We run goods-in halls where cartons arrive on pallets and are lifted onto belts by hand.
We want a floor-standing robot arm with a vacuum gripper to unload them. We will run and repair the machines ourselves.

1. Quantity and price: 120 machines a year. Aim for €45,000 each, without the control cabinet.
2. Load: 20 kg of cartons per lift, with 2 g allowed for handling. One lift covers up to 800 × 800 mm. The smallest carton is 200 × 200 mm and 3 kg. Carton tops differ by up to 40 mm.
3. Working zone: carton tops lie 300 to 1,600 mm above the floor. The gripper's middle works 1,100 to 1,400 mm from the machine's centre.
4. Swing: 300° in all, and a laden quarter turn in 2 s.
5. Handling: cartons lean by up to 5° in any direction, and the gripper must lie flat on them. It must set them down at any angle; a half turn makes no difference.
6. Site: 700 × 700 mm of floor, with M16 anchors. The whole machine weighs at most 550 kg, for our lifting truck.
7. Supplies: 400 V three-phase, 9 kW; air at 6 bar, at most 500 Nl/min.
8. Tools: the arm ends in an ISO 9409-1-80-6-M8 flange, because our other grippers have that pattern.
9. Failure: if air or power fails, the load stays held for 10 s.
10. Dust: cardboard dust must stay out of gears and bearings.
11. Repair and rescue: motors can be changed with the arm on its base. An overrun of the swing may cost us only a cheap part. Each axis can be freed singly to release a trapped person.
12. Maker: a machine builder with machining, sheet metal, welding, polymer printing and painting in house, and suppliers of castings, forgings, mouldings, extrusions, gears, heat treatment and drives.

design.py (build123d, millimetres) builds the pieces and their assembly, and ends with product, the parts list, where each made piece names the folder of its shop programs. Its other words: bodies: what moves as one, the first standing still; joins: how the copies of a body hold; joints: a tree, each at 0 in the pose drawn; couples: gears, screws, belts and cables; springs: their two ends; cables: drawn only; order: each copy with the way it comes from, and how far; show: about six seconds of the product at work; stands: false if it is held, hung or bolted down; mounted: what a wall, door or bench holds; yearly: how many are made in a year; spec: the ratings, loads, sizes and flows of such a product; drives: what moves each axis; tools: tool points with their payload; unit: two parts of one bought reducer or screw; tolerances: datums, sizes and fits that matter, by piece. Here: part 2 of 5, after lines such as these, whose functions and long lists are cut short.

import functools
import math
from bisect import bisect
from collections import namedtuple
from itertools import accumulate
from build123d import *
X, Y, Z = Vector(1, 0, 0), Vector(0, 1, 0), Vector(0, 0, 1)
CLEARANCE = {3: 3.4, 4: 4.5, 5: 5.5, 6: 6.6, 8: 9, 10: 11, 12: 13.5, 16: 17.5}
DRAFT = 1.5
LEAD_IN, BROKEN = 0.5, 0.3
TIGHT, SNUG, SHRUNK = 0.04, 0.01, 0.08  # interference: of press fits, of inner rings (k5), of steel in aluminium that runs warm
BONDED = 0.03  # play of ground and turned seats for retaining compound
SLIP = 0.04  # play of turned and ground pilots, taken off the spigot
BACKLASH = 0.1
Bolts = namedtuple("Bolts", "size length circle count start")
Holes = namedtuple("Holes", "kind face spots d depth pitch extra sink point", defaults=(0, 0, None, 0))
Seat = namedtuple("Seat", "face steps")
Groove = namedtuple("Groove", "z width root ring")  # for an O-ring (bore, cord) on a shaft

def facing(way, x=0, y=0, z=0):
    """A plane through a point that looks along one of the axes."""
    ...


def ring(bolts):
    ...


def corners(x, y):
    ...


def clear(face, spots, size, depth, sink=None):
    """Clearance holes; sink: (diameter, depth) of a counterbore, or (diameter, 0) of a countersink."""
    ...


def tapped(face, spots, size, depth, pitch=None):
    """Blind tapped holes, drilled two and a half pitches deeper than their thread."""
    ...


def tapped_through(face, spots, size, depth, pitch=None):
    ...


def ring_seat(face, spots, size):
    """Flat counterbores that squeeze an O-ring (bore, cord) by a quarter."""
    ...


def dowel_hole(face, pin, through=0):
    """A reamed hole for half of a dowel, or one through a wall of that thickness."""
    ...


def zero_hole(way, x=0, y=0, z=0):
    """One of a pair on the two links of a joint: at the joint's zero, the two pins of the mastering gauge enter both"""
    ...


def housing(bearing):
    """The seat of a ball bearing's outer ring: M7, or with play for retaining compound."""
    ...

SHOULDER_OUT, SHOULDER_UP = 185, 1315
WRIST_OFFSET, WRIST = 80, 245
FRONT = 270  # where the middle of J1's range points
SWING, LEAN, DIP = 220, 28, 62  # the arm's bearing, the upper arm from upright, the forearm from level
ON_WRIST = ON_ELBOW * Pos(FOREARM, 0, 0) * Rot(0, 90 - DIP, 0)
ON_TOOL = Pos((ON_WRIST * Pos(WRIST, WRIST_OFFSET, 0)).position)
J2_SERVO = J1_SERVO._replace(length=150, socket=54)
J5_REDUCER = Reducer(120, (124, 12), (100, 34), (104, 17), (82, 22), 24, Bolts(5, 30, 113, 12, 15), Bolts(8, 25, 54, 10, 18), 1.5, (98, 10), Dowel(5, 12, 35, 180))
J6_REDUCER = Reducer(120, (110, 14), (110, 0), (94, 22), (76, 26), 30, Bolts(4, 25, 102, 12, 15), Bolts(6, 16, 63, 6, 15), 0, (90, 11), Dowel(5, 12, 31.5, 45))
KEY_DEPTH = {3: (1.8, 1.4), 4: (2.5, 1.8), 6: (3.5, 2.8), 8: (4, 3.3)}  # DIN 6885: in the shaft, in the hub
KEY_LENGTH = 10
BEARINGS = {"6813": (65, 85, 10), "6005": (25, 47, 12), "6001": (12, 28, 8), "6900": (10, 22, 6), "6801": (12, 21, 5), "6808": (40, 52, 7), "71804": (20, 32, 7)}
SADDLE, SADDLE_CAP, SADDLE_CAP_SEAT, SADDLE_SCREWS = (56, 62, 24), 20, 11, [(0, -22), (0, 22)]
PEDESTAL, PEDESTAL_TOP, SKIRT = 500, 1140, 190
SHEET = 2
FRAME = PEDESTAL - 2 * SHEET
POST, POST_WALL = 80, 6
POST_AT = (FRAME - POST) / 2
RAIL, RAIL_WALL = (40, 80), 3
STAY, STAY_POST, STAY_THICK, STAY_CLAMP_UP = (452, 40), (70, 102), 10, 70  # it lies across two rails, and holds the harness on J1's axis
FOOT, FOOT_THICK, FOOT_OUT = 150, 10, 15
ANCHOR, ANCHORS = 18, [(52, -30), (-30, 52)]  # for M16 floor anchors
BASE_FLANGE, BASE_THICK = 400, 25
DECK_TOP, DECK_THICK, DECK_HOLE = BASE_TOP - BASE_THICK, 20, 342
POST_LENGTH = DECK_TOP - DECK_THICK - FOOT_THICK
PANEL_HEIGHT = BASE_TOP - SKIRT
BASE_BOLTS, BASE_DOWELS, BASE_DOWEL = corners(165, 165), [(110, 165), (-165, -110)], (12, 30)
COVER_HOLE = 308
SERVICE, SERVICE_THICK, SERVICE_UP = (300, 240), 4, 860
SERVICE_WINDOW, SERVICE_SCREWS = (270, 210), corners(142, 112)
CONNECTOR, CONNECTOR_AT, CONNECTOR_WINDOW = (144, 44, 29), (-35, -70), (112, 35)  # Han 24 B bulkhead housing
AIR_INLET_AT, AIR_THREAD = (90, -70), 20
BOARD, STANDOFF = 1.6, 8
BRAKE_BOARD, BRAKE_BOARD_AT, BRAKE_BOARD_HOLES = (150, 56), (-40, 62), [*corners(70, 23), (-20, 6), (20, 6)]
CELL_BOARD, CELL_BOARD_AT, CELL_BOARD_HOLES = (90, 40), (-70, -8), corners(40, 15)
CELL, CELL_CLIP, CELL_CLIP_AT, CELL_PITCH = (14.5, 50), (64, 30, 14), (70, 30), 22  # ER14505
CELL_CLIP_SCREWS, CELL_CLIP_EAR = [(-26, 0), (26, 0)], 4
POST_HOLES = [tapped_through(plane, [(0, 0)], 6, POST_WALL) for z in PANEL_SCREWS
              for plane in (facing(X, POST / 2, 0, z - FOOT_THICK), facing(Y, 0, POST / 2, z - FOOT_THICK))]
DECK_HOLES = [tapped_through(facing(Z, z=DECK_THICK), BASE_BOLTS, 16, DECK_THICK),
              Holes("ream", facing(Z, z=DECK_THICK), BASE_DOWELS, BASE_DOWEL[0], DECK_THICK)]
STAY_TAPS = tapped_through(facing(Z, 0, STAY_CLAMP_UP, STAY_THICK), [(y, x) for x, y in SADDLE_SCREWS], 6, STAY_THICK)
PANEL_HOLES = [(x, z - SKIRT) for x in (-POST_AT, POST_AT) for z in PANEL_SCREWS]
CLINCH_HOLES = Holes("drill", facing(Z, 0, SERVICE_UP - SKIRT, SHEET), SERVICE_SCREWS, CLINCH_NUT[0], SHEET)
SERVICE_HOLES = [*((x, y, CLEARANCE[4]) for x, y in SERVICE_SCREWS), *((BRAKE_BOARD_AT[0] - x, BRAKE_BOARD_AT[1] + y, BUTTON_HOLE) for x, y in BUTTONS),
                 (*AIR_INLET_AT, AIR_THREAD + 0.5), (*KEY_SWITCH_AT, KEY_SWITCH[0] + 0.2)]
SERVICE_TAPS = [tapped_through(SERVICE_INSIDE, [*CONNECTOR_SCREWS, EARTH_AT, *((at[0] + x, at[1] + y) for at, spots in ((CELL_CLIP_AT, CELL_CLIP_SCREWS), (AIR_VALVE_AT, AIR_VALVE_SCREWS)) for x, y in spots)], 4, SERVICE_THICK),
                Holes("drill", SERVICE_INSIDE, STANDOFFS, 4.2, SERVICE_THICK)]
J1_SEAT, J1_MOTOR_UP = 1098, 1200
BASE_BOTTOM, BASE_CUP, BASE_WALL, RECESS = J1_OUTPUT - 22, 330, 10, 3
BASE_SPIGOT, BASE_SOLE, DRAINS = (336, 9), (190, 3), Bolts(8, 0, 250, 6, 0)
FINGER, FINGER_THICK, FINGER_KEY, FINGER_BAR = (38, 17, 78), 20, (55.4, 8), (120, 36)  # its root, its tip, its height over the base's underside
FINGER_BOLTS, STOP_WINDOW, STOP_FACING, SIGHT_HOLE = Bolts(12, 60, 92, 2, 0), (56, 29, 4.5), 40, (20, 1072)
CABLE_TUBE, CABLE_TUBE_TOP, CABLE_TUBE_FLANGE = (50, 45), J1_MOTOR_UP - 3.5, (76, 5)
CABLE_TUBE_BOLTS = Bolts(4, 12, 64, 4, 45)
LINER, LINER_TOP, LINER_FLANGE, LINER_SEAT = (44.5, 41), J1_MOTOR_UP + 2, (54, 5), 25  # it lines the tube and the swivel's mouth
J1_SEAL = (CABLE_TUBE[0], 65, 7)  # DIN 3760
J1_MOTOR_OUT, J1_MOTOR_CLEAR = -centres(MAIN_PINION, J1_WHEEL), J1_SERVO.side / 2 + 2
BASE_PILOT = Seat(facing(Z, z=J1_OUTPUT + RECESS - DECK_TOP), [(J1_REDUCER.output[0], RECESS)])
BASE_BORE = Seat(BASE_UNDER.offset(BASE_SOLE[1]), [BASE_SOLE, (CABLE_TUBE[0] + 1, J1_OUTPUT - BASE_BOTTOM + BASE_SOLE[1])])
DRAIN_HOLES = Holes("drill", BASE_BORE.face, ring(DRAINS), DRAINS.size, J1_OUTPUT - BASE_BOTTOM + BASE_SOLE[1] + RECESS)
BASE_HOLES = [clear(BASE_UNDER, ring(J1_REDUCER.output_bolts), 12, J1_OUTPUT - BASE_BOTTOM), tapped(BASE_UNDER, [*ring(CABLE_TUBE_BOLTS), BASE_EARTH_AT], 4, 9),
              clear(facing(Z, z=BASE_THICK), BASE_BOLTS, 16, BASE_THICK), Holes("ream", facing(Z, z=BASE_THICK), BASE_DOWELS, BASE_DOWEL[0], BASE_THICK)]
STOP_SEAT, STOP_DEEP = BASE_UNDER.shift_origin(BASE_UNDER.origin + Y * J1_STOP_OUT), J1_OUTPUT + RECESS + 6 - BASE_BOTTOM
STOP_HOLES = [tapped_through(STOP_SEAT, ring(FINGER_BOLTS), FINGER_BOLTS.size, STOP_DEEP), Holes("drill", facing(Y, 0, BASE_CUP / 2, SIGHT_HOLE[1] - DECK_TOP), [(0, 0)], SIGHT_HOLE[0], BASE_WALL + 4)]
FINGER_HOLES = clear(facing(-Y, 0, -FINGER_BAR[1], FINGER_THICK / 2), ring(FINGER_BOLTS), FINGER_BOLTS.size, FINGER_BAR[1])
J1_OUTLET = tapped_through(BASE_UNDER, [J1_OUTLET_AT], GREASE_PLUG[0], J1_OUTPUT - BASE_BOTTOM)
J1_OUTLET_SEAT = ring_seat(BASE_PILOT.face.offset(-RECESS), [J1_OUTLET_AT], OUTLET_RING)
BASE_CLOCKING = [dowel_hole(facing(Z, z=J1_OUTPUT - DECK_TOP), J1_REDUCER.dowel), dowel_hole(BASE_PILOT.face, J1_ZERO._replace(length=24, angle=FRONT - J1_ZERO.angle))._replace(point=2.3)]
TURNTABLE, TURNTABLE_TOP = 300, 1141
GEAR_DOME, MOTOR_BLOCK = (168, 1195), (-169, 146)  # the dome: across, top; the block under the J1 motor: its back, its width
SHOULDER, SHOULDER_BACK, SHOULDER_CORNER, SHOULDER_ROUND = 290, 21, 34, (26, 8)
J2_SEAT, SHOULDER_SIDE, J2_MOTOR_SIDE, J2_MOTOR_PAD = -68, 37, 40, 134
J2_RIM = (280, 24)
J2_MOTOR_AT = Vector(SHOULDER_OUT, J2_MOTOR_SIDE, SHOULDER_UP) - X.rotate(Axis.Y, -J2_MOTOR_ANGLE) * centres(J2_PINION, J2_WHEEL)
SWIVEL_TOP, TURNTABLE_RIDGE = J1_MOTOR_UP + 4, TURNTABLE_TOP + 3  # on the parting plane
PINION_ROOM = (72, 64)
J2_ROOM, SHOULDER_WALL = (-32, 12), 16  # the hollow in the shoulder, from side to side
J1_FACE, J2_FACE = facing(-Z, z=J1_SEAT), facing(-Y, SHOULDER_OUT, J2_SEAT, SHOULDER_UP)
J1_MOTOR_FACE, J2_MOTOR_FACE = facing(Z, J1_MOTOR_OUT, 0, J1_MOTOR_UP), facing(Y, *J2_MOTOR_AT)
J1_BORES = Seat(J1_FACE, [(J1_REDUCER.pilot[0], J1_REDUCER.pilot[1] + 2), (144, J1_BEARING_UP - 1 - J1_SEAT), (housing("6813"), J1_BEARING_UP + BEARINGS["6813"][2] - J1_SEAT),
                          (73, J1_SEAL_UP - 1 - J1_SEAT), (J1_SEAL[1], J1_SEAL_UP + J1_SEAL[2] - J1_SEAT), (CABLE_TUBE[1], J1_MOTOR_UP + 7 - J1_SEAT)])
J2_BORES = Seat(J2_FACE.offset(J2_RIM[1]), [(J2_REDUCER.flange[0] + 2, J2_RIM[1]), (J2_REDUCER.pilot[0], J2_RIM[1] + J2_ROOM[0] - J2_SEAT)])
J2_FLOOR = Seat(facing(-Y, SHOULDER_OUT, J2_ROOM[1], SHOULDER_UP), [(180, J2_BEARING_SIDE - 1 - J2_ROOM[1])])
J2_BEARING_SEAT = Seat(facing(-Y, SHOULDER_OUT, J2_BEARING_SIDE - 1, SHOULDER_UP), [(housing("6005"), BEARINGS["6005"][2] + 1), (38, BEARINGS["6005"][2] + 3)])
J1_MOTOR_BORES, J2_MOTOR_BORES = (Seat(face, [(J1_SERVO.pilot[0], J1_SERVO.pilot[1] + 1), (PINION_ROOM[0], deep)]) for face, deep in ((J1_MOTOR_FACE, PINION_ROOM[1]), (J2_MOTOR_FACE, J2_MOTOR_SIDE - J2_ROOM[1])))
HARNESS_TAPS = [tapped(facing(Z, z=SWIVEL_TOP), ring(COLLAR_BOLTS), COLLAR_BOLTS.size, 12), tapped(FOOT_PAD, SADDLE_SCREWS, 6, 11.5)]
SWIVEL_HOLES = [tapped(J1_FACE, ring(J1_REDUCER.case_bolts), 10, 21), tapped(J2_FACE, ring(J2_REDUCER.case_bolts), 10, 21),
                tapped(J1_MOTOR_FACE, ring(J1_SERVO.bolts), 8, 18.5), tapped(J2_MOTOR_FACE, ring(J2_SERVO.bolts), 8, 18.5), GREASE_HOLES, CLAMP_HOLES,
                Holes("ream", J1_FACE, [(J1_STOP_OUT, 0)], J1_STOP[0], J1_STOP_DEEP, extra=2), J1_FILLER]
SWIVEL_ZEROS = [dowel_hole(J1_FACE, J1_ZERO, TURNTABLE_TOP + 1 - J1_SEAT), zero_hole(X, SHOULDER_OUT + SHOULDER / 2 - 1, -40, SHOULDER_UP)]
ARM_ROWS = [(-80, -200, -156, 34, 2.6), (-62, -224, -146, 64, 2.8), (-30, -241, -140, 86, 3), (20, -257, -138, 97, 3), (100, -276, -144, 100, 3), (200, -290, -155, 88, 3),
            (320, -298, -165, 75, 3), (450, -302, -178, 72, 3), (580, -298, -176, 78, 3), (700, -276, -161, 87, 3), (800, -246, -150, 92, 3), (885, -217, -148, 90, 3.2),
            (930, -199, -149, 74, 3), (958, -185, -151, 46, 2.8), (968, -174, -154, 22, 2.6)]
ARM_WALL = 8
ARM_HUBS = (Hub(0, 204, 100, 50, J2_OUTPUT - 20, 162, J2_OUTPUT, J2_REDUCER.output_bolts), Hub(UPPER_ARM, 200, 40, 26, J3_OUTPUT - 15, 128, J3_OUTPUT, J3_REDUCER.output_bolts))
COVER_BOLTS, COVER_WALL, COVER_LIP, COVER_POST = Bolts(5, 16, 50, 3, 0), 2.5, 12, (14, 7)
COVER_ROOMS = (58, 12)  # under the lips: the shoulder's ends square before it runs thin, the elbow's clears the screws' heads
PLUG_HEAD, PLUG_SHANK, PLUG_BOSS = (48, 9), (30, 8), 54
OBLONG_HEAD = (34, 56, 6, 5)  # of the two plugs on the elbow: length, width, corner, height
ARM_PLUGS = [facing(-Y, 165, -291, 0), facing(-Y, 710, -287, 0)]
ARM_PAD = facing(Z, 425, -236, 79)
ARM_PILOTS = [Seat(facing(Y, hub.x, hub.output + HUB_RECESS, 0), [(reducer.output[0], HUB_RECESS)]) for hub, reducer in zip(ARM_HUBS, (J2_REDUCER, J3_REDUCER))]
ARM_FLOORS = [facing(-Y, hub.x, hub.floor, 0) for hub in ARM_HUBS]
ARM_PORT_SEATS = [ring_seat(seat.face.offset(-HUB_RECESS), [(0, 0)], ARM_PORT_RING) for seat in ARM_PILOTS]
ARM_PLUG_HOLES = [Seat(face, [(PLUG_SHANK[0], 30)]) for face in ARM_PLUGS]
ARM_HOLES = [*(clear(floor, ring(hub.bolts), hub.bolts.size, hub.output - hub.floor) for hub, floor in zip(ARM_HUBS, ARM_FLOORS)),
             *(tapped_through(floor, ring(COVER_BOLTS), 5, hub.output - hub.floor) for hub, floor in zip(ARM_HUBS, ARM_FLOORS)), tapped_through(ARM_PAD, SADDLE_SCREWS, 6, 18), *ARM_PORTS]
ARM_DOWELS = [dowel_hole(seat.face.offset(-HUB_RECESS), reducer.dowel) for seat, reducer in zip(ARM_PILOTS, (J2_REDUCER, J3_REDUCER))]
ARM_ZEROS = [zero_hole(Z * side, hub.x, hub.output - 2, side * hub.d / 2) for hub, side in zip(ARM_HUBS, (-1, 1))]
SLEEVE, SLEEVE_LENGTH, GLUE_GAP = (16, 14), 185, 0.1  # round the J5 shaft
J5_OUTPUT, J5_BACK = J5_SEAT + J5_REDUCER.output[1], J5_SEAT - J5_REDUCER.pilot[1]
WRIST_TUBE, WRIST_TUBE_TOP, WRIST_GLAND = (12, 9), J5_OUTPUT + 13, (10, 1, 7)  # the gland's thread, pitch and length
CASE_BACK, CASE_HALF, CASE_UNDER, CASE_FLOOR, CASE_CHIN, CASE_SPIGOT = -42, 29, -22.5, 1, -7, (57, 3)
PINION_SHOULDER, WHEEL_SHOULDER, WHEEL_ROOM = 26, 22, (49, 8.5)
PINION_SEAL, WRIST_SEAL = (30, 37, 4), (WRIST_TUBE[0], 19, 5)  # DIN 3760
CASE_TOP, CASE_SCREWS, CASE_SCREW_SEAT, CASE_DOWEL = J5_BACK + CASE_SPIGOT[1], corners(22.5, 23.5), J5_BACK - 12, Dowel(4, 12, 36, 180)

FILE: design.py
CASE_UNDER_HOLES = [Holes("drill", facing(-Y, y=CASE_UNDER), spots, d, top - CASE_UNDER) for spots, d, top in ((CASE_SCREWS, 8, CASE_SCREW_SEAT), ([(0, 0)], WRIST_TUBE[0] + GLUE_GAP, WHEEL_ROOM[1]))]

# ---------------------------------------------------------------- wrist and J6 (x along J6, y along J5)
WRIST_SIDE, WRIST_TOP, WRIST_END, WRIST_WALL = J5_OUTPUT - RECESS, 164, 168, 5
WRIST_HUB, WRIST_CROWN, WRIST_COLLAR = 124, 88, (95, 150)
WRIST_ROWS = [(-10, 122, 152, 36, 2.4), (20, 118, 162, 52, 2.6), (52, 117, 175, 55, 2.8), (85, 108, 173, 51, 2.6), (120, 80, 158, 47, 2.3), (145, 48, 135, 44, 2), (162, 40, 120, 40, 2)]
WRIST_FLOOR, WRIST_WELL, WRIST_THROAT = J5_OUTPUT + 12, 70, (54, 149)
WRIST_CAP_BOLTS, WRIST_CAP_RIM = Bolts(3, 10, 79, 3, 60), 4
WRIST_CAP_LIP, WRIST_CAP_ROOM = 11, (46, 5)  # the lip guides the coiled leads, and the room takes their connector
WRIST_CAP = [(0, WRIST_CAP_ROOM[1]), (WRIST_CAP_ROOM[0] / 2, WRIST_CAP_ROOM[1]), (WRIST_CAP_ROOM[0] / 2, -WRIST_CAP_LIP, 1), (WRIST_WELL / 2 - 0.2, -WRIST_CAP_LIP, LEAD_IN), (WRIST_WELL / 2 - 0.2, 0),
             (WRIST_CROWN / 2, 0), (WRIST_CROWN / 2, WRIST_CAP_RIM, 1), (35, WRIST_CAP_RIM), (20, 10, -80), (0, 10)]
WRIST_CAP_HOLES = clear(facing(Z, z=WRIST_CAP_RIM), ring(WRIST_CAP_BOLTS), 3, WRIST_CAP_RIM)
DRUM, DRUM_FROM, DRUM_TO = 118, 183, 230
J6_SEAT = WRIST - 12 - J6_REDUCER.output[1]
DRUM_BOLTS, DRUM_SCREW_SEAT = Bolts(5, 40, 83, 6, 30), 196
J6_STATOR, J6_ROTOR, J6_STATOR_FROM = (70, 42, 20), (41, 16, 15), 185.5  # frameless kit
J6_BRAKE, J6_ENCODER, J6_BRAKE_TO, J6_BRAKE_BOLTS = (42, 16), (42, 6), 176, Bolts(3, 30, 34, 3, 0)
J6_BEARING_AT, J6_TAIL, J6_FLAT, SHIELD_SPIGOT, J6_LEADS_OUT = 179, 8, (3.5, 21), (60, 3), 24.5
BRAKE_FROM, J6_PILOT, DISC_GAP = J6_BRAKE_TO - J6_BRAKE[1], 1.5, 0.25  # the depth of the brake's and the encoder's pilots
ENCODER_FROM = BRAKE_FROM - J6_ENCODER[1]
CODE_DISC, CODE_DISC_TO = (6, 25, 3), BRAKE_FROM - 1 - DISC_GAP
# Under the cap the J6 leads lie side by side, wound like a clock's spring from a spool on the wrist tube to a cup on the wrist. Between tight and slack they give J5 410 degrees
SPOOL, SPOOL_STEM, SPOOL_BORE, SPOOL_FLOOR = (29, 26), (21, 9.5), 17, 2
CABLE_SPOOL = [(WRIST_GLAND[0] / 2 + 0.1, 0), (SPOOL_STEM[0] / 2, 0, LEAD_IN), (SPOOL_STEM[0] / 2, SPOOL_STEM[1]), (SPOOL[0] / 2, SPOOL_STEM[1], LEAD_IN), (SPOOL[0] / 2, SPOOL[1], LEAD_IN),
               (SPOOL_BORE / 2, SPOOL[1], LEAD_IN), (SPOOL_BORE / 2, SPOOL_FLOOR), (WRIST_GLAND[0] / 2 + 0.1, SPOOL_FLOOR)]
J6_SOCKET, J6_SOCKET_SCREWS, WRIST_EARTH_AT = (14, 38, 12), [(0, -11.5), (0, 11.5)], (13, -10)  # the socket on the spool, the lug on the well's floor
SPOOL_TAPS = tapped(facing(Z, z=SPOOL[1]), J6_SOCKET_SCREWS, 3, 9)
LEAD_CUP, LEAD_CUP_WALL, LEAD_CUP_FLOOR, LEAD_CUP_GAP = (69, 24.5), 1.5, 10, (-55, 10)  # the gap: from and to, in degrees
LEAD_CUP_SCREWS, LEAD_CUP_LEG, LEAD_COIL, LEAD_WRAP = [(-5, -16), (-5, 16)], 10, (17.5, 30.5), (60, 1020)  # the coil's first and last radius, and its angles there
ON_J6 = ON_WRIST * facing(X, 0, WRIST_OFFSET).location
WRIST_END_FACE, WRIST_FLOOR_FACE = facing(X, WRIST_END, WRIST_OFFSET), facing(Y, 0, WRIST_FLOOR)
WRIST_PILOT = Seat(facing(-Y, 0, WRIST_SIDE), [(J5_REDUCER.output[0], RECESS)])
WRIST_SEAL_SEAT = Seat(WRIST_PILOT.face.offset(-RECESS), [WRIST_SEAL[1:]])
WRIST_WELL_SEAT = Seat(facing(Y, 0, WRIST_TOP), [(WRIST_WELL, WRIST_TOP - WRIST_FLOOR)])
WRIST_SOCKET = Seat(WRIST_END_FACE, [(SHIELD_SPIGOT[0], SHIELD_SPIGOT[1] + 1)])
WRIST_HOLES = [clear(WRIST_FLOOR_FACE, ring(J5_REDUCER.output_bolts), 8, WRIST_FLOOR - J5_OUTPUT), Holes("drill", WRIST_FLOOR_FACE, [(0, 0)], WRIST_TUBE[0] + 1, WRIST_FLOOR - J5_OUTPUT),
               tapped(facing(Y, 0, WRIST_TOP), ring(WRIST_CAP_BOLTS), 3, 7), tapped(WRIST_END_FACE, ring(DRUM_BOLTS), 5, 13.5)]
WRIST_TAPS = tapped_through(WRIST_FLOOR_FACE, [*LEAD_CUP_SCREWS, WRIST_EARTH_AT], 4, WRIST_FLOOR - J5_OUTPUT)
WRIST_DOWEL, WRIST_ZERO = dowel_hole(WRIST_PILOT.face.offset(-RECESS), J5_REDUCER.dowel), zero_hole(Z, 0, WRIST_SIDE + 7, WRIST_HUB / 2)
SHIELD_LENGTH, SHIELD_WEB, SHIELD_SEAT = DRUM_FROM - WRIST_END, J6_BRAKE_TO - WRIST_END, J6_BEARING_AT - WRIST_END
END_SHIELD = [(8.5, SHIELD_WEB), (J6_BRAKE[0] / 2, SHIELD_WEB), (J6_BRAKE[0] / 2, SHIELD_WEB - J6_PILOT, BROKEN), (27, SHIELD_WEB - J6_PILOT), (27, -SHIELD_SPIGOT[1]),
              ((SHIELD_SPIGOT[0] - SLIP) / 2, -SHIELD_SPIGOT[1], LEAD_IN), ((SHIELD_SPIGOT[0] - SLIP) / 2, 0), (WRIST_COLLAR[0] / 2, 0, LEAD_IN),
              (WRIST_COLLAR[0] / 2, SHIELD_LENGTH, LEAD_IN), ((J6_STATOR[0] - SLIP) / 2, SHIELD_LENGTH), ((J6_STATOR[0] - SLIP) / 2, SHIELD_LENGTH + 2, LEAD_IN),
              (housing("6900") / 2, SHIELD_LENGTH + 2, LEAD_IN), (housing("6900") / 2, SHIELD_SEAT), (8.5, SHIELD_SEAT)]
SHIELD_HOLES = [clear(facing(Z, z=SHIELD_LENGTH), ring(DRUM_BOLTS), 5, SHIELD_LENGTH), tapped_through(facing(Z, z=SHIELD_LENGTH + 2), ring(J6_BRAKE_BOLTS), 3, SHIELD_LENGTH + 2 - SHIELD_WEB),
                Holes("drill", facing(Z, z=SHIELD_LENGTH + 2), [(-J6_LEADS_OUT, 0)], 4.5, SHIELD_LENGTH + 2 - SHIELD_WEB + J6_PILOT)]
DRUM_LENGTH, DRUM_STEP, STATOR_STOP = DRUM_TO - DRUM_FROM, J6_SEAT - DRUM_FROM, J6_STATOR_FROM + J6_STATOR[2] - DRUM_FROM
WRIST_DRUM = [(J6_STATOR[0] / 2, 0, LEAD_IN), (DRUM / 2, 0, 3), (DRUM / 2, DRUM_LENGTH, 2), (J6_REDUCER.flange[0] / 2, DRUM_LENGTH, LEAD_IN), (J6_REDUCER.flange[0] / 2, DRUM_STEP),
              (J6_STATOR[0] / 2 - 1, DRUM_STEP, LEAD_IN), (J6_STATOR[0] / 2 - 1, STATOR_STOP), (J6_STATOR[0] / 2, STATOR_STOP)]
DRUM_HOLES = [clear(facing(Z, z=DRUM_STEP), ring(DRUM_BOLTS), 5, DRUM_STEP, (9.5, J6_SEAT - DRUM_SCREW_SEAT)), tapped(facing(Z, z=DRUM_STEP), ring(J6_REDUCER.case_bolts), 4, 12.5)]
DRUM_ZERO = zero_hole(Y, 0, DRUM / 2, 8)
J6_SHAFT_FROM, J6_ROTOR_FROM, J6_NOSE, J6_KEY = CODE_DISC_TO - CODE_DISC[2] + DISC_GAP, 188, (10, 16), 3
J6_INPUT_NECK = (20, 2.3)  # the wave generator is shut in its case
J6_KEY_AT, J6_SHAFT_TAP = J6_SEAT + J6_NOSE[1] / 2 - J6_SHAFT_FROM, tapped(facing(-Z), [(0, 0)], 3, 6)
J6_SHAFT = [(r, z - J6_SHAFT_FROM, *cut) for r, z, *cut in (
    (0, J6_SHAFT_FROM), ((CODE_DISC[0] - BONDED) / 2, J6_SHAFT_FROM, BROKEN), ((CODE_DISC[0] - BONDED) / 2, CODE_DISC_TO), (J6_TAIL / 2, CODE_DISC_TO, BROKEN), (J6_TAIL / 2, J6_BEARING_AT - 1),
    ((BEARINGS["6900"][0] - BONDED) / 2, J6_BEARING_AT - 1, LEAD_IN), ((BEARINGS["6900"][0] - BONDED) / 2, J6_BEARING_AT + BEARINGS["6900"][2]),
    (6.5, J6_BEARING_AT + BEARINGS["6900"][2]), (6.5, J6_ROTOR_FROM), (J6_ROTOR[1] / 2, J6_ROTOR_FROM, LEAD_IN),
    (J6_ROTOR[1] / 2, J6_SEAT, LEAD_IN), ((J6_NOSE[0] - SNUG) / 2, J6_SEAT), ((J6_NOSE[0] - SNUG) / 2, J6_SEAT + J6_NOSE[1], 1), (0, J6_SEAT + J6_NOSE[1]))]
# ISO 9409-1-80-6-M8
FLANGE, FLANGE_THICK, FLANGE_RECESS, FLANGE_BOLTS, FLANGE_DOWEL = 100, 14, (50, 6), Bolts(8, 25, 80, 6, 0), (8, 16)
FLANGE_DOWEL_AT = ring(FLANGE_BOLTS._replace(start=-30))[:1]
FLANGE_PILOT = 2
TOOL_FLANGE = [(0, FLANGE_PILOT), (J6_REDUCER.output[0] / 2, FLANGE_PILOT), (J6_REDUCER.output[0] / 2, 0, LEAD_IN), (FLANGE / 2, 0, LEAD_IN), (FLANGE / 2, FLANGE_THICK, LEAD_IN), (FLANGE_RECESS[0] / 2, FLANGE_THICK, LEAD_IN),
               (FLANGE_RECESS[0] / 2, FLANGE_THICK - FLANGE_RECESS[1]), (0, FLANGE_THICK - FLANGE_RECESS[1])]
FLANGE_FACE, FLANGE_SINK = facing(Z, z=FLANGE_THICK), (11, 6.5)
FLANGE_HOLES = [clear(FLANGE_FACE, ring(J6_REDUCER.output_bolts), 6, FLANGE_THICK, FLANGE_SINK), tapped_through(FLANGE_FACE, ring(FLANGE_BOLTS), 8, FLANGE_THICK),
                Holes("ream", FLANGE_FACE, FLANGE_DOWEL_AT, FLANGE_DOWEL[0], 8, extra=1), dowel_hole(FLANGE_FACE, J6_REDUCER.dowel, FLANGE_THICK)]
FLANGE_ZERO = zero_hole(Y, 0, FLANGE / 2, FLANGE_THICK / 2)
ON_FLANGE = ON_TOOL * facing(-Z, z=FLANGE_THICK).location
CENTRING_RING = [(20, 0, LEAD_IN), ((FLANGE_RECESS[0] - SLIP) / 2, 0, LEAD_IN), ((FLANGE_RECESS[0] - SLIP) / 2, 9.5, LEAD_IN), (20, 9.5, LEAD_IN)]
CORE_PLUG = [(0, -PLUG_SHANK[1]), (PLUG_SHANK[0] / 2 + 0.04, -PLUG_SHANK[1], 1), (PLUG_SHANK[0] / 2 + 0.04, 0), (PLUG_HEAD[0] / 2, 0), (PLUG_HEAD[0] / 2, PLUG_HEAD[1], -6), (0, PLUG_HEAD[1])]
OBLONG_PLUG = [*CORE_PLUG[:3], (32, 0), (32, OBLONG_HEAD[3]), (0, OBLONG_HEAD[3])]
CABLE_TUBE_LENGTH = CABLE_TUBE_TOP - BASE_BOTTOM + CABLE_TUBE_FLANGE[1]
J1_TUBE = [(CABLE_TUBE[1] / 2, 0, 1.5), (CABLE_TUBE_FLANGE[0] / 2, 0, LEAD_IN), (CABLE_TUBE_FLANGE[0] / 2, CABLE_TUBE_FLANGE[1]), (CABLE_TUBE[0] / 2, CABLE_TUBE_FLANGE[1]),
           (CABLE_TUBE[0] / 2, CABLE_TUBE_LENGTH, 0.8), (CABLE_TUBE[1] / 2, CABLE_TUBE_LENGTH, LEAD_IN)]
LINER_LENGTH = LINER_TOP - BASE_BOTTOM + CABLE_TUBE_FLANGE[1] + LINER_FLANGE[1]
TUBE_LINER = [(LINER[1] / 2, 0, -4), (LINER_FLANGE[0] / 2, 0, LEAD_IN), (LINER_FLANGE[0] / 2, LINER_FLANGE[1]), (CABLE_TUBE[1] / 2 + TIGHT, LINER_FLANGE[1]), (CABLE_TUBE[1] / 2 + TIGHT, LINER_SEAT),
              (LINER[0] / 2, LINER_SEAT + 2), (LINER[0] / 2, LINER_LENGTH, BROKEN), (LINER[1] / 2, LINER_LENGTH, 1)]
J1_TUBE_HOLES = clear(facing(-Z), ring(CABLE_TUBE_BOLTS), 4, CABLE_TUBE_FLANGE[1])

# ---------------------------------------------------------------- gripper (from the flange's face, square to the pedestal)
BRIDGE, BRIDGE_HIGH, BRIDGE_CORNER = (338, 272), 160, 18
BRIDGE_DECK, BRIDGE_SKIRT, BRIDGE_WALL, BRIDGE_LEG, BRIDGE_ARCH, BRIDGE_PAD = 15, 36, 9, 44, 24, (112, 2)
CUPS, CUP_PITCH = 13, 75
LEGS = corners(2 * CUP_PITCH, 1.5 * CUP_PITCH)
NODE, NODE_AT, NODE_SCREWS = (120, 46, 30), (-35, -68), [(-52, 0), (52, 0)]
BRIDGE_TOP, BRIDGE_UNDER, BRIDGE_FEET = facing(Z), facing(-Z, z=-BRIDGE_DECK), facing(-Z, z=-BRIDGE_HIGH)
BRIDGE_SEAT = Seat(BRIDGE_TOP, [(FLANGE_RECESS[0], 4)])
NODE_TAPS = tapped_through(facing(Z, *NODE_AT, -BRIDGE_PAD[1]), NODE_SCREWS, 4, BRIDGE_DECK - BRIDGE_PAD[1])
SPOT_FACE = (15, 1.5)
BRIDGE_CLAMP_HOLES = clear(BRIDGE_TOP, corners(118, 35), 6, BRIDGE_DECK)  # to bolt it down on the mill
BRIDGE_HOLES = [clear(BRIDGE_UNDER, ring(FLANGE_BOLTS), 8, BRIDGE_DECK, SPOT_FACE), Holes("ream", BRIDGE_TOP, [(x, -y) for x, y in FLANGE_DOWEL_AT], FLANGE_DOWEL[0], 8.5, extra=0.5),
                tapped(BRIDGE_FEET, LEGS, 10, 25), NODE_TAPS]
CUP_LINES = [CUP_PITCH * (k - (CUPS - 1) / 2) for k in range(CUPS)]
CUP_SPOTS = [(x, y) for x in CUP_LINES for y in CUP_LINES]
VALVE_SPOTS = [(x - CUP_PITCH / 2, y) for x, y in CUP_SPOTS]
TRAY, TRAY_SHIFT, TRAY_THICK, TRAY_FLOOR, TRAY_CORNER = (1120, 1000), -45, 18, 2, 12
LID, LID_THICK, REBATE = (1090, 970), 3, 7
PLENUM, BOSS, LANE_CORNER, LANE_ROOT = (1050, 930), 19, 10, 2
CORD, CORD_PATH, CORD_GROOVE = 3, (1060, 940, 15), (4, 2.3)
LID_SCREWS = [*((TRAY_SHIFT + 150 * k, side * 478) for k in range(-3, 4) for side in (-1, 1)), *((TRAY_SHIFT + side * 538, 170 * k - 425) for k in range(6) for side in (-1, 1))]
LID_UNDER = -BRIDGE_HIGH - LID_THICK
PLUNGER_THREAD, PLUNGER_ROD, PLUNGER_HIGH, PLUNGER_STROKE = (12, 1), (6, 3), 28, 50  # thread and stroke
CUP, CUP_LIPS = (32, 30), -320
NIPPLE, SPRING = (9, 18), (0.6, 7.6)  # the spring round the rod: wire, mean diameter
CUP_TOP = CUP_LIPS + BRIDGE_HIGH + CUP[1]
SPRING_ENDS = (CUP_TOP + NIPPLE[1], -LID_THICK - TRAY_THICK)
LOOP, LOOP_TOP, VALVE_HIGH = 6, -72, 20
POST_RING, PORT_RING, BAR_PORT = (11, 1.5), (20, 2), 14  # O-rings wherever a hole passes the plenum
BLOCK_AT, BLOCK_THICK, BLOCK_FILLET = (-450, CUP_PITCH / 2), 54, 10
BLOCK = [(-55, 0), (42, 0), (42, 80), (73, 80), (73, 122), (-20, 122), (-20, 155), (-73, 155), (-73, 100)]  # its outline, over the lid
BLOCK_AIR, BLOCK_VACUUM, BLOCK_SCREWS = -47, (0, 25), [(-40, 0), (30, 0)]
EJECTORS, EJECTOR_UP, EJECTOR = [(-13, 0), (13, 0)], 101, (18.5, 120)
SHORT_EJECTOR_UP, SHORT_EJECTOR = 56, (EJECTOR[0], EJECTOR[1] - BLOCK[3][0] + BLOCK[1][0])  # a second pair under the nose
CHECK_VALVE, CHECK_COLLAR = (BLOCK_VACUUM[1] - 0.2, 19, 30), 28  # its collar is shut in between block and lid
CHECK_GROOVE = Groove(10, 2.5, 21.9, (21.5, 2))
RING_LEAD_IN = (20, 2)  # degrees and length of the cone that leads that O-ring into its bore, ISO 3601-2
BLOCK_TOP, BLOCK_NOSE, BLOCK_SOLE = facing(Z, BLOCK_AIR, 0, BLOCK[6][1]), facing(X, BLOCK[3][0], 0, EJECTOR_UP), facing(-Z)
BLOCK_RING = (30, 2)  # O-ring
BLOCK_CHEST = facing(X, BLOCK[1][0], 0, SHORT_EJECTOR_UP)
BLOCK_HOLES = [Holes("tap", BLOCK_TOP, [(0, 0)], AIR_THREAD, 14, 1.5, BLOCK[6][1] - SHORT_EJECTOR_UP - 4),
               *(Holes("tap", face, EJECTORS, AIR_THREAD, 12, 1.5, size[1] - 12) for face, size in ((BLOCK_NOSE, EJECTOR), (BLOCK_CHEST, SHORT_EJECTOR))),
               Holes("drill", BLOCK_SOLE, [(BLOCK_VACUUM[0], 0)], BLOCK_VACUUM[1], EJECTOR_UP + 6), tapped(BLOCK_SOLE, BLOCK_SCREWS, 8, 19)]
PRESSURE_PORT = tapped_through(facing(Y, BLOCK_AIR, BLOCK_THICK / 2, 125), [(0, 0)], 10, BLOCK_THICK / 2 - 7, 1)  # for the pressure switch
BLOCK_SEAT = ring_seat(BLOCK_SOLE, [(BLOCK_VACUUM[0], 0)], BLOCK_RING)
BLOCK_MOUTH = facing(-Z, BLOCK_VACUUM[0], 0, BLOCK_SEAT.depth)
BAR, BAR_AT = (40, 740, 25), -553
RELEASE_AT, RELEASE, RELEASE_PLUG, SWITCH_AT = -160, (60, 90, 58), (34, 34, 38), 200  # the vacuum switch
BAR_SOLE, BAR_PORTS = facing(-Z), [(0, -RELEASE_AT), (0, -SWITCH_AT)]
BAR_SCREWS = [(0, -CUP_PITCH * k) for k in (-3, -1, 2, 3)]
BAR_POCKETS, BAR_POCKET = [(-300, 116), (38, 192), (300, 116)], (24, 20)  # middles and lengths; width and depth
BAR_HOLES = [tapped(BAR_SOLE, BAR_SCREWS, 6, 15), tapped_through(facing(Z, z=BAR[2]), [(0, RELEASE_AT)], 16, BAR[2], 1.5), tapped_through(facing(Z, z=BAR[2]), [(0, SWITCH_AT)], 10, BAR[2], 1)]
BAR_SEATS = ring_seat(BAR_SOLE, BAR_PORTS, PORT_RING)
# Legs, block and bar are screwed from below, through washers and through posts of the tray's full thickness. By screw size
POSTS = {10: LEGS, 8: [(BLOCK_AT[0] + x, BLOCK_AT[1]) for x, _ in BLOCK_SCREWS], 6: [(BAR_AT, -y) for _, y in BAR_SCREWS]}
POST_SEATS = ring_seat(facing(Z), [spot for spots in POSTS.values() for spot in spots], POST_RING)
TRAY_HOLES = [tapped_through(facing(Z), CUP_SPOTS, PLUNGER_THREAD[0], TRAY_THICK, PLUNGER_THREAD[1]), tapped(facing(Z), LID_SCREWS, 4, 9), *(clear(facing(Z), spots, size, TRAY_THICK) for size, spots in POSTS.items())]
LID_HOLES = [*((x, y, CLEARANCE[4]) for x, y in LID_SCREWS), *((x, y, CLEARANCE[size]) for size, spots in POSTS.items() for x, y in spots),
             (BLOCK_AT[0] + BLOCK_VACUUM[0], BLOCK_AT[1], BLOCK_VACUUM[1]), *((BAR_AT, -y, BAR_PORT) for _, y in BAR_PORTS)]
LID_GUIDE_HOLE = PLUNGER_THREAD[0] + 0.5
LID_TAPS = tapped_through(facing(Z, z=LID_THICK), VALVE_SPOTS, 5, LID_THICK)
ON_LID = ON_TOOL * Pos(0, 0, -BRIDGE_HIGH)
ON_BLOCK, ON_BAR = ON_LID * Pos(*BLOCK_AT), ON_LID * Pos(BAR_AT, 0)
J1_MIDDLE, WRIST_BEND = FRONT - SWING, 90 - DIP


# ---------------------------------------------------------------- sculpted bodies
def section(y0, y1, z0, z1, n, slope):
    """An outline across X, y0 to y1 wide on the parting plane and z0 to z1 high. n: 2 an ellipse, 3 full, 6 nearly square. Both halves lean in by slope, the draft."""
    y, half, edges = (y0 + y1) / 2, (y1 - y0) / 2, []
    for high in (z1, z0):
        lean = min(slope * abs(high), 0.6 * half)
        turns = [k * math.pi / 400 for k in range(401)]
        rise = [abs(math.sin(t)) ** (2 / n) if 0 < k < 400 else 0 for k, t in enumerate(turns)]
        fine = [Vector(0, y + (half - lean * r) * math.copysign(abs(math.cos(t)) ** (2 / n), math.cos(t)), high * r) for t, r in zip(turns, rise)]
        run = [0, *accumulate((b - a).length for a, b in zip(fine, fine[1:]))]
        spots = [(bisect(run, s := run[-1] * k / 12) - 1, s) for k in range(1, 12)]
        points = [fine[0], *(fine[i] + (fine[i + 1] - fine[i]) * ((s - run[i]) / (run[i + 1] - run[i])) for i, s in spots), fine[-1]]
        ways = [Vector(0, -lean, way * high).normalized() * (run[-1] / 12) for way in (1, -1)]
        edges.append(Edge.make_spline(points, ways, parameters=list(range(13)), scale=False))
    return Wire(edges)


def even(ribs, count):
    """Ribs at even steps, on curves that pass through the given ones and never overshoot them."""
    steps = [max(math.dist(a[:2], b[:2]), math.dist(a[2:4], b[2:4]), abs(a[4] - b[4])) for a, b in zip(ribs, ribs[1:])]
    rates = [[(v - u) / h for u, v in zip(a, b)] for a, b, h in zip(ribs, ribs[1:], steps)]
    slopes = [rates[0], *([2 * p * q / (p + q) if p * q > 0 else 0 for p, q in zip(a, b)] for a, b in zip(rates, rates[1:])), rates[-1]]
    out = []
    for i in range(count):
        s, k = i * sum(steps) / (count - 1), 0
        while k < len(steps) - 1 and s > steps[k]:
            s, k = s - steps[k], k + 1
        t, h = s / steps[k], steps[k]
        out.append([(1 + 2 * t) * (1 - t) ** 2 * a + t * (1 - t) ** 2 * h * p + t * t * (3 - 2 * t) * b + t * t * (t - 1) * h * q
                    for a, b, p, q in zip(ribs[k], ribs[k + 1], slopes[k], slopes[k + 1])])
    return out


def flow(ribs, wall=0, at=Plane.XY, count=18):
    """A smooth solid through ribs (x0, y0, x1, y1, half height, fullness), each of which spans two points of the parting plane. With wall: the room inside it."""
    ribs, wires = even(ribs, count), []
    for k, (x0, y0, x1, y1, high, n) in enumerate(ribs):
        before, after = ribs[max(k - 1, 0)], ribs[min(k + 1, count - 1)]
        across = Vector(x1 - x0, y1 - y0)
        ahead = across.normalized().cross(Vector(0, 0, 1))
        edge = [Vector(after[i] - before[i], after[i + 1] - before[i + 1]) for i in (0, 2)]
        slant = [min(way.length / max(abs(way.dot(ahead)), 1e-6), 1.6) for way in edge]
        outline = section(wall * slant[0], across.length - wall * slant[1], wall - high, high - wall, n, math.tan(math.radians(DRAFT)) * max(slant))
        wires.append(outline.transform_shape((Plane((x0, y0), ahead, (0, 0, 1))).reverse_transform).transform_shape(at.reverse_transform))
    return Solid.make_loft(wires)


def square(rows):
    """Ribs that stand square to X, from rows (x, y0, y1, half height, fullness)."""
    return [(x, y0, x, y1, high, n) for x, y0, y1, high, n in rows]


# ---------------------------------------------------------------- sketches and features that many pieces share
def chamfered(profile):
    """The corners of a half section, with its chamfers cut."""
    points = []
    for k, (r, z, *cut) in enumerate(profile):
        here = Vector(r, z)
        ends = [Vector(*profile[(k + step) % len(profile)][:2]) for step in (-1, 1)]
        points += [tuple(here + (end - here).normalized() * cut[0])[:2] for end in ends] if cut and cut[0] > 0 else [(r, z)]
    return points


def outline(points, plane=Plane.XY):
    with BuildSketch(plane) as sketch:
        with BuildLine():
            Polyline(*points, close=True)
        make_face()
    return sketch.sketch


def rounded(points, plane=Plane.XY):
    """A polygon of (x, y, corner radius)."""
    with BuildSketch(plane) as sketch:
        add(outline([p[:2] for p in points]))
        for x, y, radius in points:
            if radius:
                fillet(sketch.vertices().sort_by_distance((x, y))[0], radius)
    return sketch.sketch


def half(profile):
    rounds = {(r, z): -cut[0] for r, z, *cut in profile if cut and cut[0] < 0}
    return rounded([(*point, rounds.get(point, 0)) for point in chamfered(profile)], Plane.XZ)


def annulus(inside, outside, z0, z1):
    return half([(inside / 2, z0), (outside / 2, z0), (outside / 2, z1), (inside / 2, z1)])


def disc(plane, d):
    with BuildSketch(plane) as sketch:
        Circle(d / 2)
    return sketch.sketch


def slab(plane, x, y, corner=0):
    with BuildSketch(plane) as sketch:
        RectangleRounded(x, y, corner) if corner else Rectangle(x, y)
    return sketch.sketch


def round_body(profile, plane=Plane.XY):
    with BuildPart() as body:
        revolve(half(profile), Axis.Z)
    return plane.location * body.part.solid()


def bore(*features):
    """Cuts patterns of holes and stepped seats into the part that is being built."""
    for feature in features:
        if isinstance(feature, Seat):
            profile, top = [(0, 0)], 0
            for d, depth in feature.steps:
                profile += [(d / 2 + LEAD_IN, -top), (d / 2, -top - LEAD_IN), (d / 2, -depth)]
                top = depth
            tool, spots = round_body([*profile, (0, -top)]), [(0, 0)]
        else:
            r, core, end = feature.d / 2, (feature.d - feature.pitch) / 2, -feature.depth - feature.extra
            if feature.sink and feature.sink[1]:
                mouth = [(0, 0), (feature.sink[0] / 2, 0), (feature.sink[0] / 2, -feature.sink[1]), (r, -feature.sink[1])]
            elif feature.sink:
                mouth = [(0, 2), (feature.sink[0] / 2 + 2, 2), (r, r - feature.sink[0] / 2)]
            else:
                mouth = [(0, 0), (r, 0)]
            shank = [(r, -feature.depth), (core, -feature.depth), (core, end)] if feature.pitch and feature.extra else [(r, end)]
            tool, spots = round_body([*mouth, *shank, (0, end - feature.point)]), feature.spots
        add([feature.face.location * Pos(*spot) * tool for spot in spots], mode=Mode.SUBTRACT)


def flank(gear, teeth):
    """One flank of a 20 degree involute tooth, root to tip, as (radius, angle from the tooth's middle)."""
    pitch, involute = gear.module * teeth / 2, lambda a: math.tan(a) - a
    base, root, tip = pitch * math.cos(math.radians(20)), pitch - 1.25 * gear.module, pitch + gear.module
    start = max(base, root)
    radii = [root] * (root < base) + [start + (tip - start) * (k / 5) ** 1.5 for k in range(6)]
    return [(r, (math.pi * gear.module / 2 - BACKLASH) / (2 * pitch) + involute(math.radians(20)) - involute(math.acos(min(base / r, 1)))) for r in radii]

def toothed(gear, plane):
    side, step = flank(gear, gear.teeth), 2 * math.pi / gear.teeth
    point = lambda r, a: (r * math.cos(a), r * math.sin(a))
    with BuildSketch(plane) as sketch:
        with BuildLine():
            edges = []
            for k in range(gear.teeth):
                up, down = [point(r, k * step - a) for r, a in side], [point(r, k * step + a) for r, a in reversed(side)]
                edges += [Edge.make_spline([Vector(p) for p in up[-6:]]), Edge.make_three_point_arc(up[-1], point(side[-1][0], k * step), down[0]), Edge.make_spline([Vector(p) for p in down[:6]]),
                          Edge.make_three_point_arc(down[-1], point(side[0][0], (k + 0.5) * step), point(side[0][0], (k + 1) * step - side[0][1]))]
                edges += [Edge.make_line(*up[:2]), Edge.make_line(*down[-2:])] if len(side) > 6 else []
            add(edges)
        make_face()
    return sketch.sketch


def keyway(d, width, z0, z1):
    """Cuts a DIN 6885 keyway toward +x in a bore."""
    extrude(slab(facing(Z, (d / 2 + KEY_DEPTH[width][1]) / 2, 0, z0), d / 2 + KEY_DEPTH[width][1], width), z1 - z0, mode=Mode.SUBTRACT)


def fitted_key(d, width, z0, z1):
    """Adds the key with which a bought shaft comes."""
    extrude(slab(facing(Z, d / 2, 0, z0), 2 * KEY_DEPTH[width][1] - 0.6, width - SLIP), z1 - z0)


def key_seat(d, width, at):
    with BuildSketch(facing(X, d / 2 - KEY_DEPTH[width][0], 0, at)) as seat:
        SlotOverall(KEY_LENGTH, width, rotation=90)
    extrude(seat.sketch, width, mode=Mode.SUBTRACT)


def pierced(plane, size, holes, corner=0, centre=(0, 0), windows=()):
    """A flat blank with round holes (x, y, diameter) and windows (x, y, width, height)."""
    with BuildSketch(plane) as blank:
        with Locations(centre):
            RectangleRounded(*size, corner) if corner else Rectangle(*size)
        for d in {hole[2] for hole in holes}:
            with Locations(*(hole[:2] for hole in holes if hole[2] == d)):
                Circle(d / 2, mode=Mode.SUBTRACT)
        for x, y, width, height in windows:
            with Locations((x, y)):
                RectangleRounded(width, height, 3, mode=Mode.SUBTRACT)
    return blank.sketch


def tapering(sketch, plane, ahead, behind):
    """Adds a sketch on the parting plane, drawn out to both sides with draft."""
    for way, length in ((plane.z_dir, ahead), (-plane.z_dir, behind)):
        extrude(sketch, length, dir=way, taper=DRAFT)


# ---------------------------------------------------------------- pedestal
def box_section(width, height, wall):
    with BuildSketch() as tube:
        RectangleRounded(width, height, 2 * wall)
        RectangleRounded(width - 2 * wall, height - 2 * wall, wall, mode=Mode.SUBTRACT)
    return tube.sketch


def make_post():
    with BuildPart() as post:
        extrude(box_section(POST, POST, POST_WALL), POST_LENGTH)
        bore(*POST_HOLES)
    return post.part


def make_rail():
    with BuildPart() as rail:
        extrude(box_section(*RAIL, RAIL_WALL), POST_AT - POST / 2, both=True)
    return rail.part


def make_harness_stay():
    with BuildPart() as stay:
        with BuildSketch() as blank:
            for size in (STAY, STAY_POST):
                Rectangle(*size, align=(Align.CENTER, Align.MIN))
            fillet(blank.vertices().filter_by(lambda corner: corner.Y > 0), 10)
        extrude(blank.sketch, STAY_THICK)
        bore(STAY_TAPS)
    return stay.part


def make_stop_finger():
    """Its bar is screwed under the base, and its key sits in a window there."""
    (root, tip, high), (key, shoulder), (bar, deep) = FINGER, FINGER_KEY, FINGER_BAR
    side = [(bar / 2, -deep, 4), (bar / 2, 0, 0), (key / 2, 0, 0), (key / 2, shoulder, 2), (root / 2, shoulder, 4), (tip / 2, high, 2)]
    with BuildPart() as finger:
        extrude(rounded([*side, *((-x, y, corner) for x, y, corner in reversed(side))]), FINGER_THICK, dir=Z)
        bore(FINGER_HOLES)
    return finger.part


def make_foot():
    with BuildPart() as foot:
        extrude(pierced(Plane.XY, (FOOT, FOOT), [(-FOOT_OUT, -FOOT_OUT, 12), *((x, y, ANCHOR) for x, y in ANCHORS)], 10), FOOT_THICK)
    return foot.part


def make_deck():
    with BuildPart() as deck:
        extrude(pierced(Plane.XY, (FRAME, FRAME), [(0, 0, DECK_HOLE)], 2 * POST_WALL), DECK_THICK)
        bore(*DECK_HOLES)
    return deck.part


def make_panel():
    with BuildPart() as panel:
        extrude(pierced(Plane.XY, (FRAME, PANEL_HEIGHT), [(x, y, CLEARANCE[6]) for x, y in PANEL_HOLES], 2, (0, PANEL_HEIGHT / 2)), SHEET)
    return panel.part


def make_back_panel():
    with BuildPart() as panel:
        add(make_panel())
        extrude(slab(facing(Z, 0, SERVICE_UP - SKIRT), *SERVICE_WINDOW, 3), SHEET, mode=Mode.SUBTRACT)
        bore(CLINCH_HOLES)
    return panel.part


def make_top_cover():
    with BuildPart() as cover:
        extrude(pierced(Plane.XY, (PEDESTAL, PEDESTAL), [(0, 0, COVER_HOLE), *((x, y, CLEARANCE[16]) for x, y in BASE_BOLTS)], 3), SHEET)
    return cover.part


def make_service_plate():
    with BuildPart() as plate:
        extrude(pierced(Plane.XY, SERVICE, SERVICE_HOLES, 5, windows=[(*CONNECTOR_AT, *CONNECTOR_WINDOW)]), SERVICE_THICK)
        bore(*SERVICE_TAPS)
    return plate.part


def make_board(size, holes):
    with BuildPart() as board:
        extrude(pierced(Plane.XY, size, [(x, y, 3.2) for x, y in holes]), BOARD)
    return board.part


def make_brake_board():
    return make_board(BRAKE_BOARD, BRAKE_BOARD_HOLES)


def make_cell_board():
    return make_board(CELL_BOARD, CELL_BOARD_HOLES)


def make_cell_clip():
    """Two sprung forks for the backup cells, between two ears."""
    with BuildPart() as clip:
        extrude(pierced(Plane.XY, CELL_CLIP[:2], [(x, y, CLEARANCE[4]) for x, y in CELL_CLIP_SCREWS], 4), CELL_CLIP_EAR)
        with BuildSketch(Plane.XZ) as forks:
            with Locations((-CELL_PITCH / 2, CELL[0] / 2 + CELL_CLIP_EAR), (CELL_PITCH / 2, CELL[0] / 2 + CELL_CLIP_EAR)):
                Circle(CELL[0] / 2 + 1.6)
                Circle(CELL[0] / 2, mode=Mode.SUBTRACT)
            with Locations((0, CELL_CLIP[2])):
                Rectangle(CELL_CLIP[0], CELL[0], align=(Align.CENTER, Align.MIN), mode=Mode.SUBTRACT)
        extrude(forks.sketch, CELL_CLIP[1] / 2, both=True)
    return clip.part


# ---------------------------------------------------------------- castings: each is its skin, less its room, less what is machined
@functools.cache
def base_skin():
    slope, bottom, (spigot, deep) = math.tan(math.radians(DRAFT)), BASE_BORE.face.origin.Z, BASE_SPIGOT
    with BuildPart() as base:
        extrude(slab(Plane.XY, BASE_FLANGE, BASE_FLANGE, 35), BASE_THICK, taper=DRAFT)
        revolve(half([(0, bottom), (BASE_CUP / 2 + slope * bottom, bottom, 3), (BASE_CUP / 2, -deep - 5), (spigot / 2, -deep), (spigot / 2, 0), (0, 0)]), Axis.Z)
    return base.part


@functools.cache
def base_room():
    """The base's core: the cup round the J1 reducer."""
    floor, inside = BASE_PILOT.face.origin.Z, BASE_CUP / 2 - BASE_WALL
    with BuildPart() as room:
        revolve(half([(0, floor), (inside - 2, floor, -6), (inside, BASE_THICK), (inside, BASE_THICK + 10), (0, BASE_THICK + 10)]), Axis.Z)
    return room.part


def make_base():
    with BuildPart() as base:
        add(base_skin())
        add(base_room(), mode=Mode.SUBTRACT)
        extrude(slab(STOP_SEAT, BASE_CUP, STOP_FACING), BASE_SOLE[1], mode=Mode.SUBTRACT)
        extrude(slab(STOP_SEAT, *STOP_WINDOW), -STOP_DEEP, mode=Mode.SUBTRACT)
        bore(BASE_PILOT, BASE_BORE, DRAIN_HOLES, *BASE_HOLES, *BASE_CLOCKING, *STOP_HOLES, J1_OUTLET, J1_OUTLET_SEAT)
    return base.part


def shoulder_outline():
    """The shoulder's side, drawn taut round three circles: that of J2, one behind its motor, and one in the turntable."""
    small = SHOULDER_CORNER
    circles = [(Vector(SHOULDER_OUT, SHOULDER_UP), SHOULDER / 2), (Vector(SHOULDER_BACK + small, J2_MOTOR_AT.Z + J2_SERVO.side / 2 + 4 - small), small),
               (Vector(SHOULDER_BACK + small, TURNTABLE_TOP + 6), small)]
    normals = [(b - a).normalized().rotate(Axis.Z, -math.degrees(math.acos((r - s) / (b - a).length))) for (a, r), (b, s) in zip(circles, circles[1:] + circles[:1])]
    with BuildSketch(Plane.XZ) as side:
        with BuildLine():
            for k, (centre, radius) in enumerate(circles):
                after, reach = circles[(k + 1) % 3]
                TangentArc(centre + normals[k - 1] * radius, centre + normals[k] * radius, tangent=normals[k - 1].rotate(Axis.Z, 90))
                Line(centre + normals[k] * radius, after + normals[k] * reach)
        make_face()
    return side.sketch


def roof(top):
    """All that lies under a ridge on the swivel's parting plane, which gives level faces their draft."""
    eaves = top - math.tan(math.radians(DRAFT)) * TURNTABLE
    return outline([(-TURNTABLE, J1_SEAT), (TURNTABLE, J1_SEAT), (TURNTABLE, eaves), (0, top), (-TURNTABLE, eaves)], Plane.YZ)


@functools.cache
def swivel_skin():
    foot, top, pad_half = TURNTABLE_TOP - 10, SWIVEL_TOP, J2_MOTOR_PAD / 2 + 2
    with BuildPart() as shoulder:
        tapering(shoulder_outline(), Plane.XZ, -J2_SEAT, SHOULDER_SIDE)
        for side, radius in zip((-1, 0), SHOULDER_ROUND):
            fillet(shoulder.faces().sort_by(Axis.Y)[side].edges(), radius)
    with BuildPart() as turntable:
        extrude(disc(facing(Z, z=J1_SEAT), TURNTABLE), top - J1_SEAT)
        extrude(roof(TURNTABLE_RIDGE), TURNTABLE, both=True, mode=Mode.INTERSECT)
    with BuildPart() as dome:
        extrude(disc(facing(Z, z=foot), GEAR_DOME[0]), top - foot)
        extrude(disc(facing(Z, J1_MOTOR_OUT, 0, foot), PINION_ROOM[0] + 24), top - foot)
        extrude(roof(GEAR_DOME[1]), TURNTABLE, both=True, mode=Mode.INTERSECT)
    with BuildPart() as motor_block:
        tapering(outline([(MOTOR_BLOCK[0], top + 4), (MOTOR_BLOCK[0], top - 32), (J1_MOTOR_OUT - 10, foot), (10, foot), (10, top + 4)], Plane.XZ), Plane.XZ, MOTOR_BLOCK[1] / 2, MOTOR_BLOCK[1] / 2)
        extrude(disc(facing(Z, z=foot), J1_SEAL[1] + 16), top - foot)
        extrude(roof(top), TURNTABLE, both=True, mode=Mode.INTERSECT)
    with BuildPart() as gusset:
        tapering(outline([(SHOULDER_OUT / 2, foot + 3), (SHOULDER_OUT, foot + 3), (SHOULDER_OUT, foot + 45), (SHOULDER_OUT / 2, foot + 45)], Plane.XZ), Plane.XZ, -J2_SEAT - 6, SHOULDER_SIDE - 6)
        extrude(disc(facing(Z, z=foot - 1), TURNTABLE - 2), top - foot, mode=Mode.INTERSECT)
    with BuildPart() as swivel:
        add([shoulder.part, turntable.part, gusset.part, dome.part, motor_block.part])
        tapering(slab(Plane.XZ.shift_origin((J2_MOTOR_AT.X + 1.5, 0, J2_MOTOR_AT.Z - 15)), 2 * pad_half + 1, 2 * pad_half + 30, 12), Plane.XZ, 50, SHOULDER_SIDE)
        extrude(slab(J2_MOTOR_FACE, J2_MOTOR_PAD, J2_MOTOR_PAD, 11), SHOULDER_SIDE - J2_MOTOR_SIDE - 1)
        extrude(disc(J2_FACE.offset(-18), J2_RIM[0]), J2_RIM[1] + 18, taper=DRAFT)
    return swivel.part


@functools.cache
def shoulder_room():
    """The hollow round the gears of J2, which keeps a wall to those of J1."""
    with BuildPart() as room:
        with BuildSketch(facing(-Y, y=J2_ROOM[0])) as side:
            add(Plane.XZ.to_local_coords(shoulder_outline()))
            offset(amount=-SHOULDER_WALL)
            with Locations((0, J1_SEAT)):
                Rectangle(J1_BORES.steps[1][0] + 2 * SHOULDER_WALL, 2 * (J1_MOTOR_UP - J1_SEAT), mode=Mode.SUBTRACT)
            fillet(side.vertices().filter_by(lambda corner: corner.Y < J1_MOTOR_UP + 1), 6)
        extrude(side.sketch, J2_ROOM[1] - J2_ROOM[0], dir=Y)
        fillet(room.edges().filter_by(Plane.XZ), 5)
    return room.part


def make_swivel():
    with BuildPart() as swivel:
        add(swivel_skin())
        add(shoulder_room(), mode=Mode.SUBTRACT)
        extrude(slab(J1_MOTOR_FACE.shift_origin(J1_MOTOR_FACE.origin + X * (J1_MOTOR_CLEAR - TURNTABLE / 2)), TURNTABLE, TURNTABLE), 10, mode=Mode.SUBTRACT)
        bore(J1_BORES, J2_BORES, J2_FLOOR, J2_BEARING_SEAT, J1_MOTOR_BORES, J2_MOTOR_BORES, *SWIVEL_HOLES, *SWIVEL_ZEROS, *HARNESS_TAPS)
    return swivel.part


def domed(d, length, radius, plane):
    """A hub: a cylinder behind its face, with a rounded far edge."""
    with BuildPart() as hub:
        extrude(disc(Plane.XY, d), -length)
        fillet(hub.edges().sort_by(Axis.Z)[0], radius)
    return plane.location * hub.part.solid()


def pad(face, depth):
    """Adds the seat of a hose clamp."""
    extrude(slab(face, SADDLE[0] + 4, SADDLE[1] + 4, 8), -depth, taper=-DRAFT)


@functools.cache
def arm_form(wall=0):
    return flow(square(ARM_ROWS), wall, count=30)


@functools.cache
def arm_skin():
    with BuildPart() as arm:
        add(arm_form())
        add([domed(hub.d, hub.length, hub.round, seat.face) for hub, seat in zip(ARM_HUBS, ARM_PILOTS)])
        for face in ARM_PLUGS:
            extrude(disc(face, PLUG_BOSS), -35)
        pad(ARM_PAD, 25)
    return arm.part


@functools.cache
def arm_room(stock=0):
    """The arm's core: its hollow, and the wells over both bolt circles."""
    with BuildPart() as room:
        add(flow(square(ARM_ROWS[3:12]), ARM_WALL, count=22))
        for hub, floor in zip(ARM_HUBS, ARM_FLOORS):
            extrude(disc(floor.offset(6), hub.d + 8), -60, mode=Mode.SUBTRACT)
        for hub, floor in zip(ARM_HUBS, ARM_FLOORS):
            extrude(disc(floor.offset(stock), hub.well), 200)
    return room.part


def make_upper_arm():
    with BuildPart() as arm:
        add(arm_skin())
        add(arm_room(), mode=Mode.SUBTRACT)
        bore(*ARM_PILOTS, *ARM_PORT_SEATS, *ARM_PLUG_HOLES, *ARM_HOLES, *ARM_DOWELS, *ARM_ZEROS)
    return arm.part


def hub_cover(hub, floor, room):
    """The part of the arm's skin that closes a well, with a lip that leaves room over the floor, on three posts. It has the arm's coordinates."""
    with BuildPart() as cover:
        extrude(disc(floor, hub.well - 1.5), 200)
        add(arm_form(), mode=Mode.INTERSECT)
        for d, under in ((hub.well + 2, COVER_LIP), (hub.well - 1.5 - 2 * COVER_WALL, COVER_WALL + 0.5)):
            with BuildPart(mode=Mode.SUBTRACT):
                extrude(disc(floor.offset(-1), d), 200)
                add(Pos(0, under, 0) * arm_form(), mode=Mode.INTERSECT)
                extrude(disc(floor.offset(-1), d), room + 1)
                with Locations(floor), Locations(*ring(COVER_BOLTS)):
                    Cylinder(COVER_POST[0] / 2, 400, mode=Mode.SUBTRACT)
        with Locations(floor), Locations(*ring(COVER_BOLTS)):
            Cylinder(COVER_POST[0] / 2, 2 * COVER_POST[1], align=(Align.CENTER, Align.CENTER, Align.MIN))
        bore(clear(floor.offset(200), ring(COVER_BOLTS), 5, 200, (9.5, 200 - COVER_POST[1])))
    return cover.part


def make_shoulder_cover():
    return hub_cover(ARM_HUBS[0], ARM_FLOORS[0], COVER_ROOMS[0])


def make_elbow_cover():
    return hub_cover(ARM_HUBS[1], ARM_FLOORS[1], COVER_ROOMS[1])
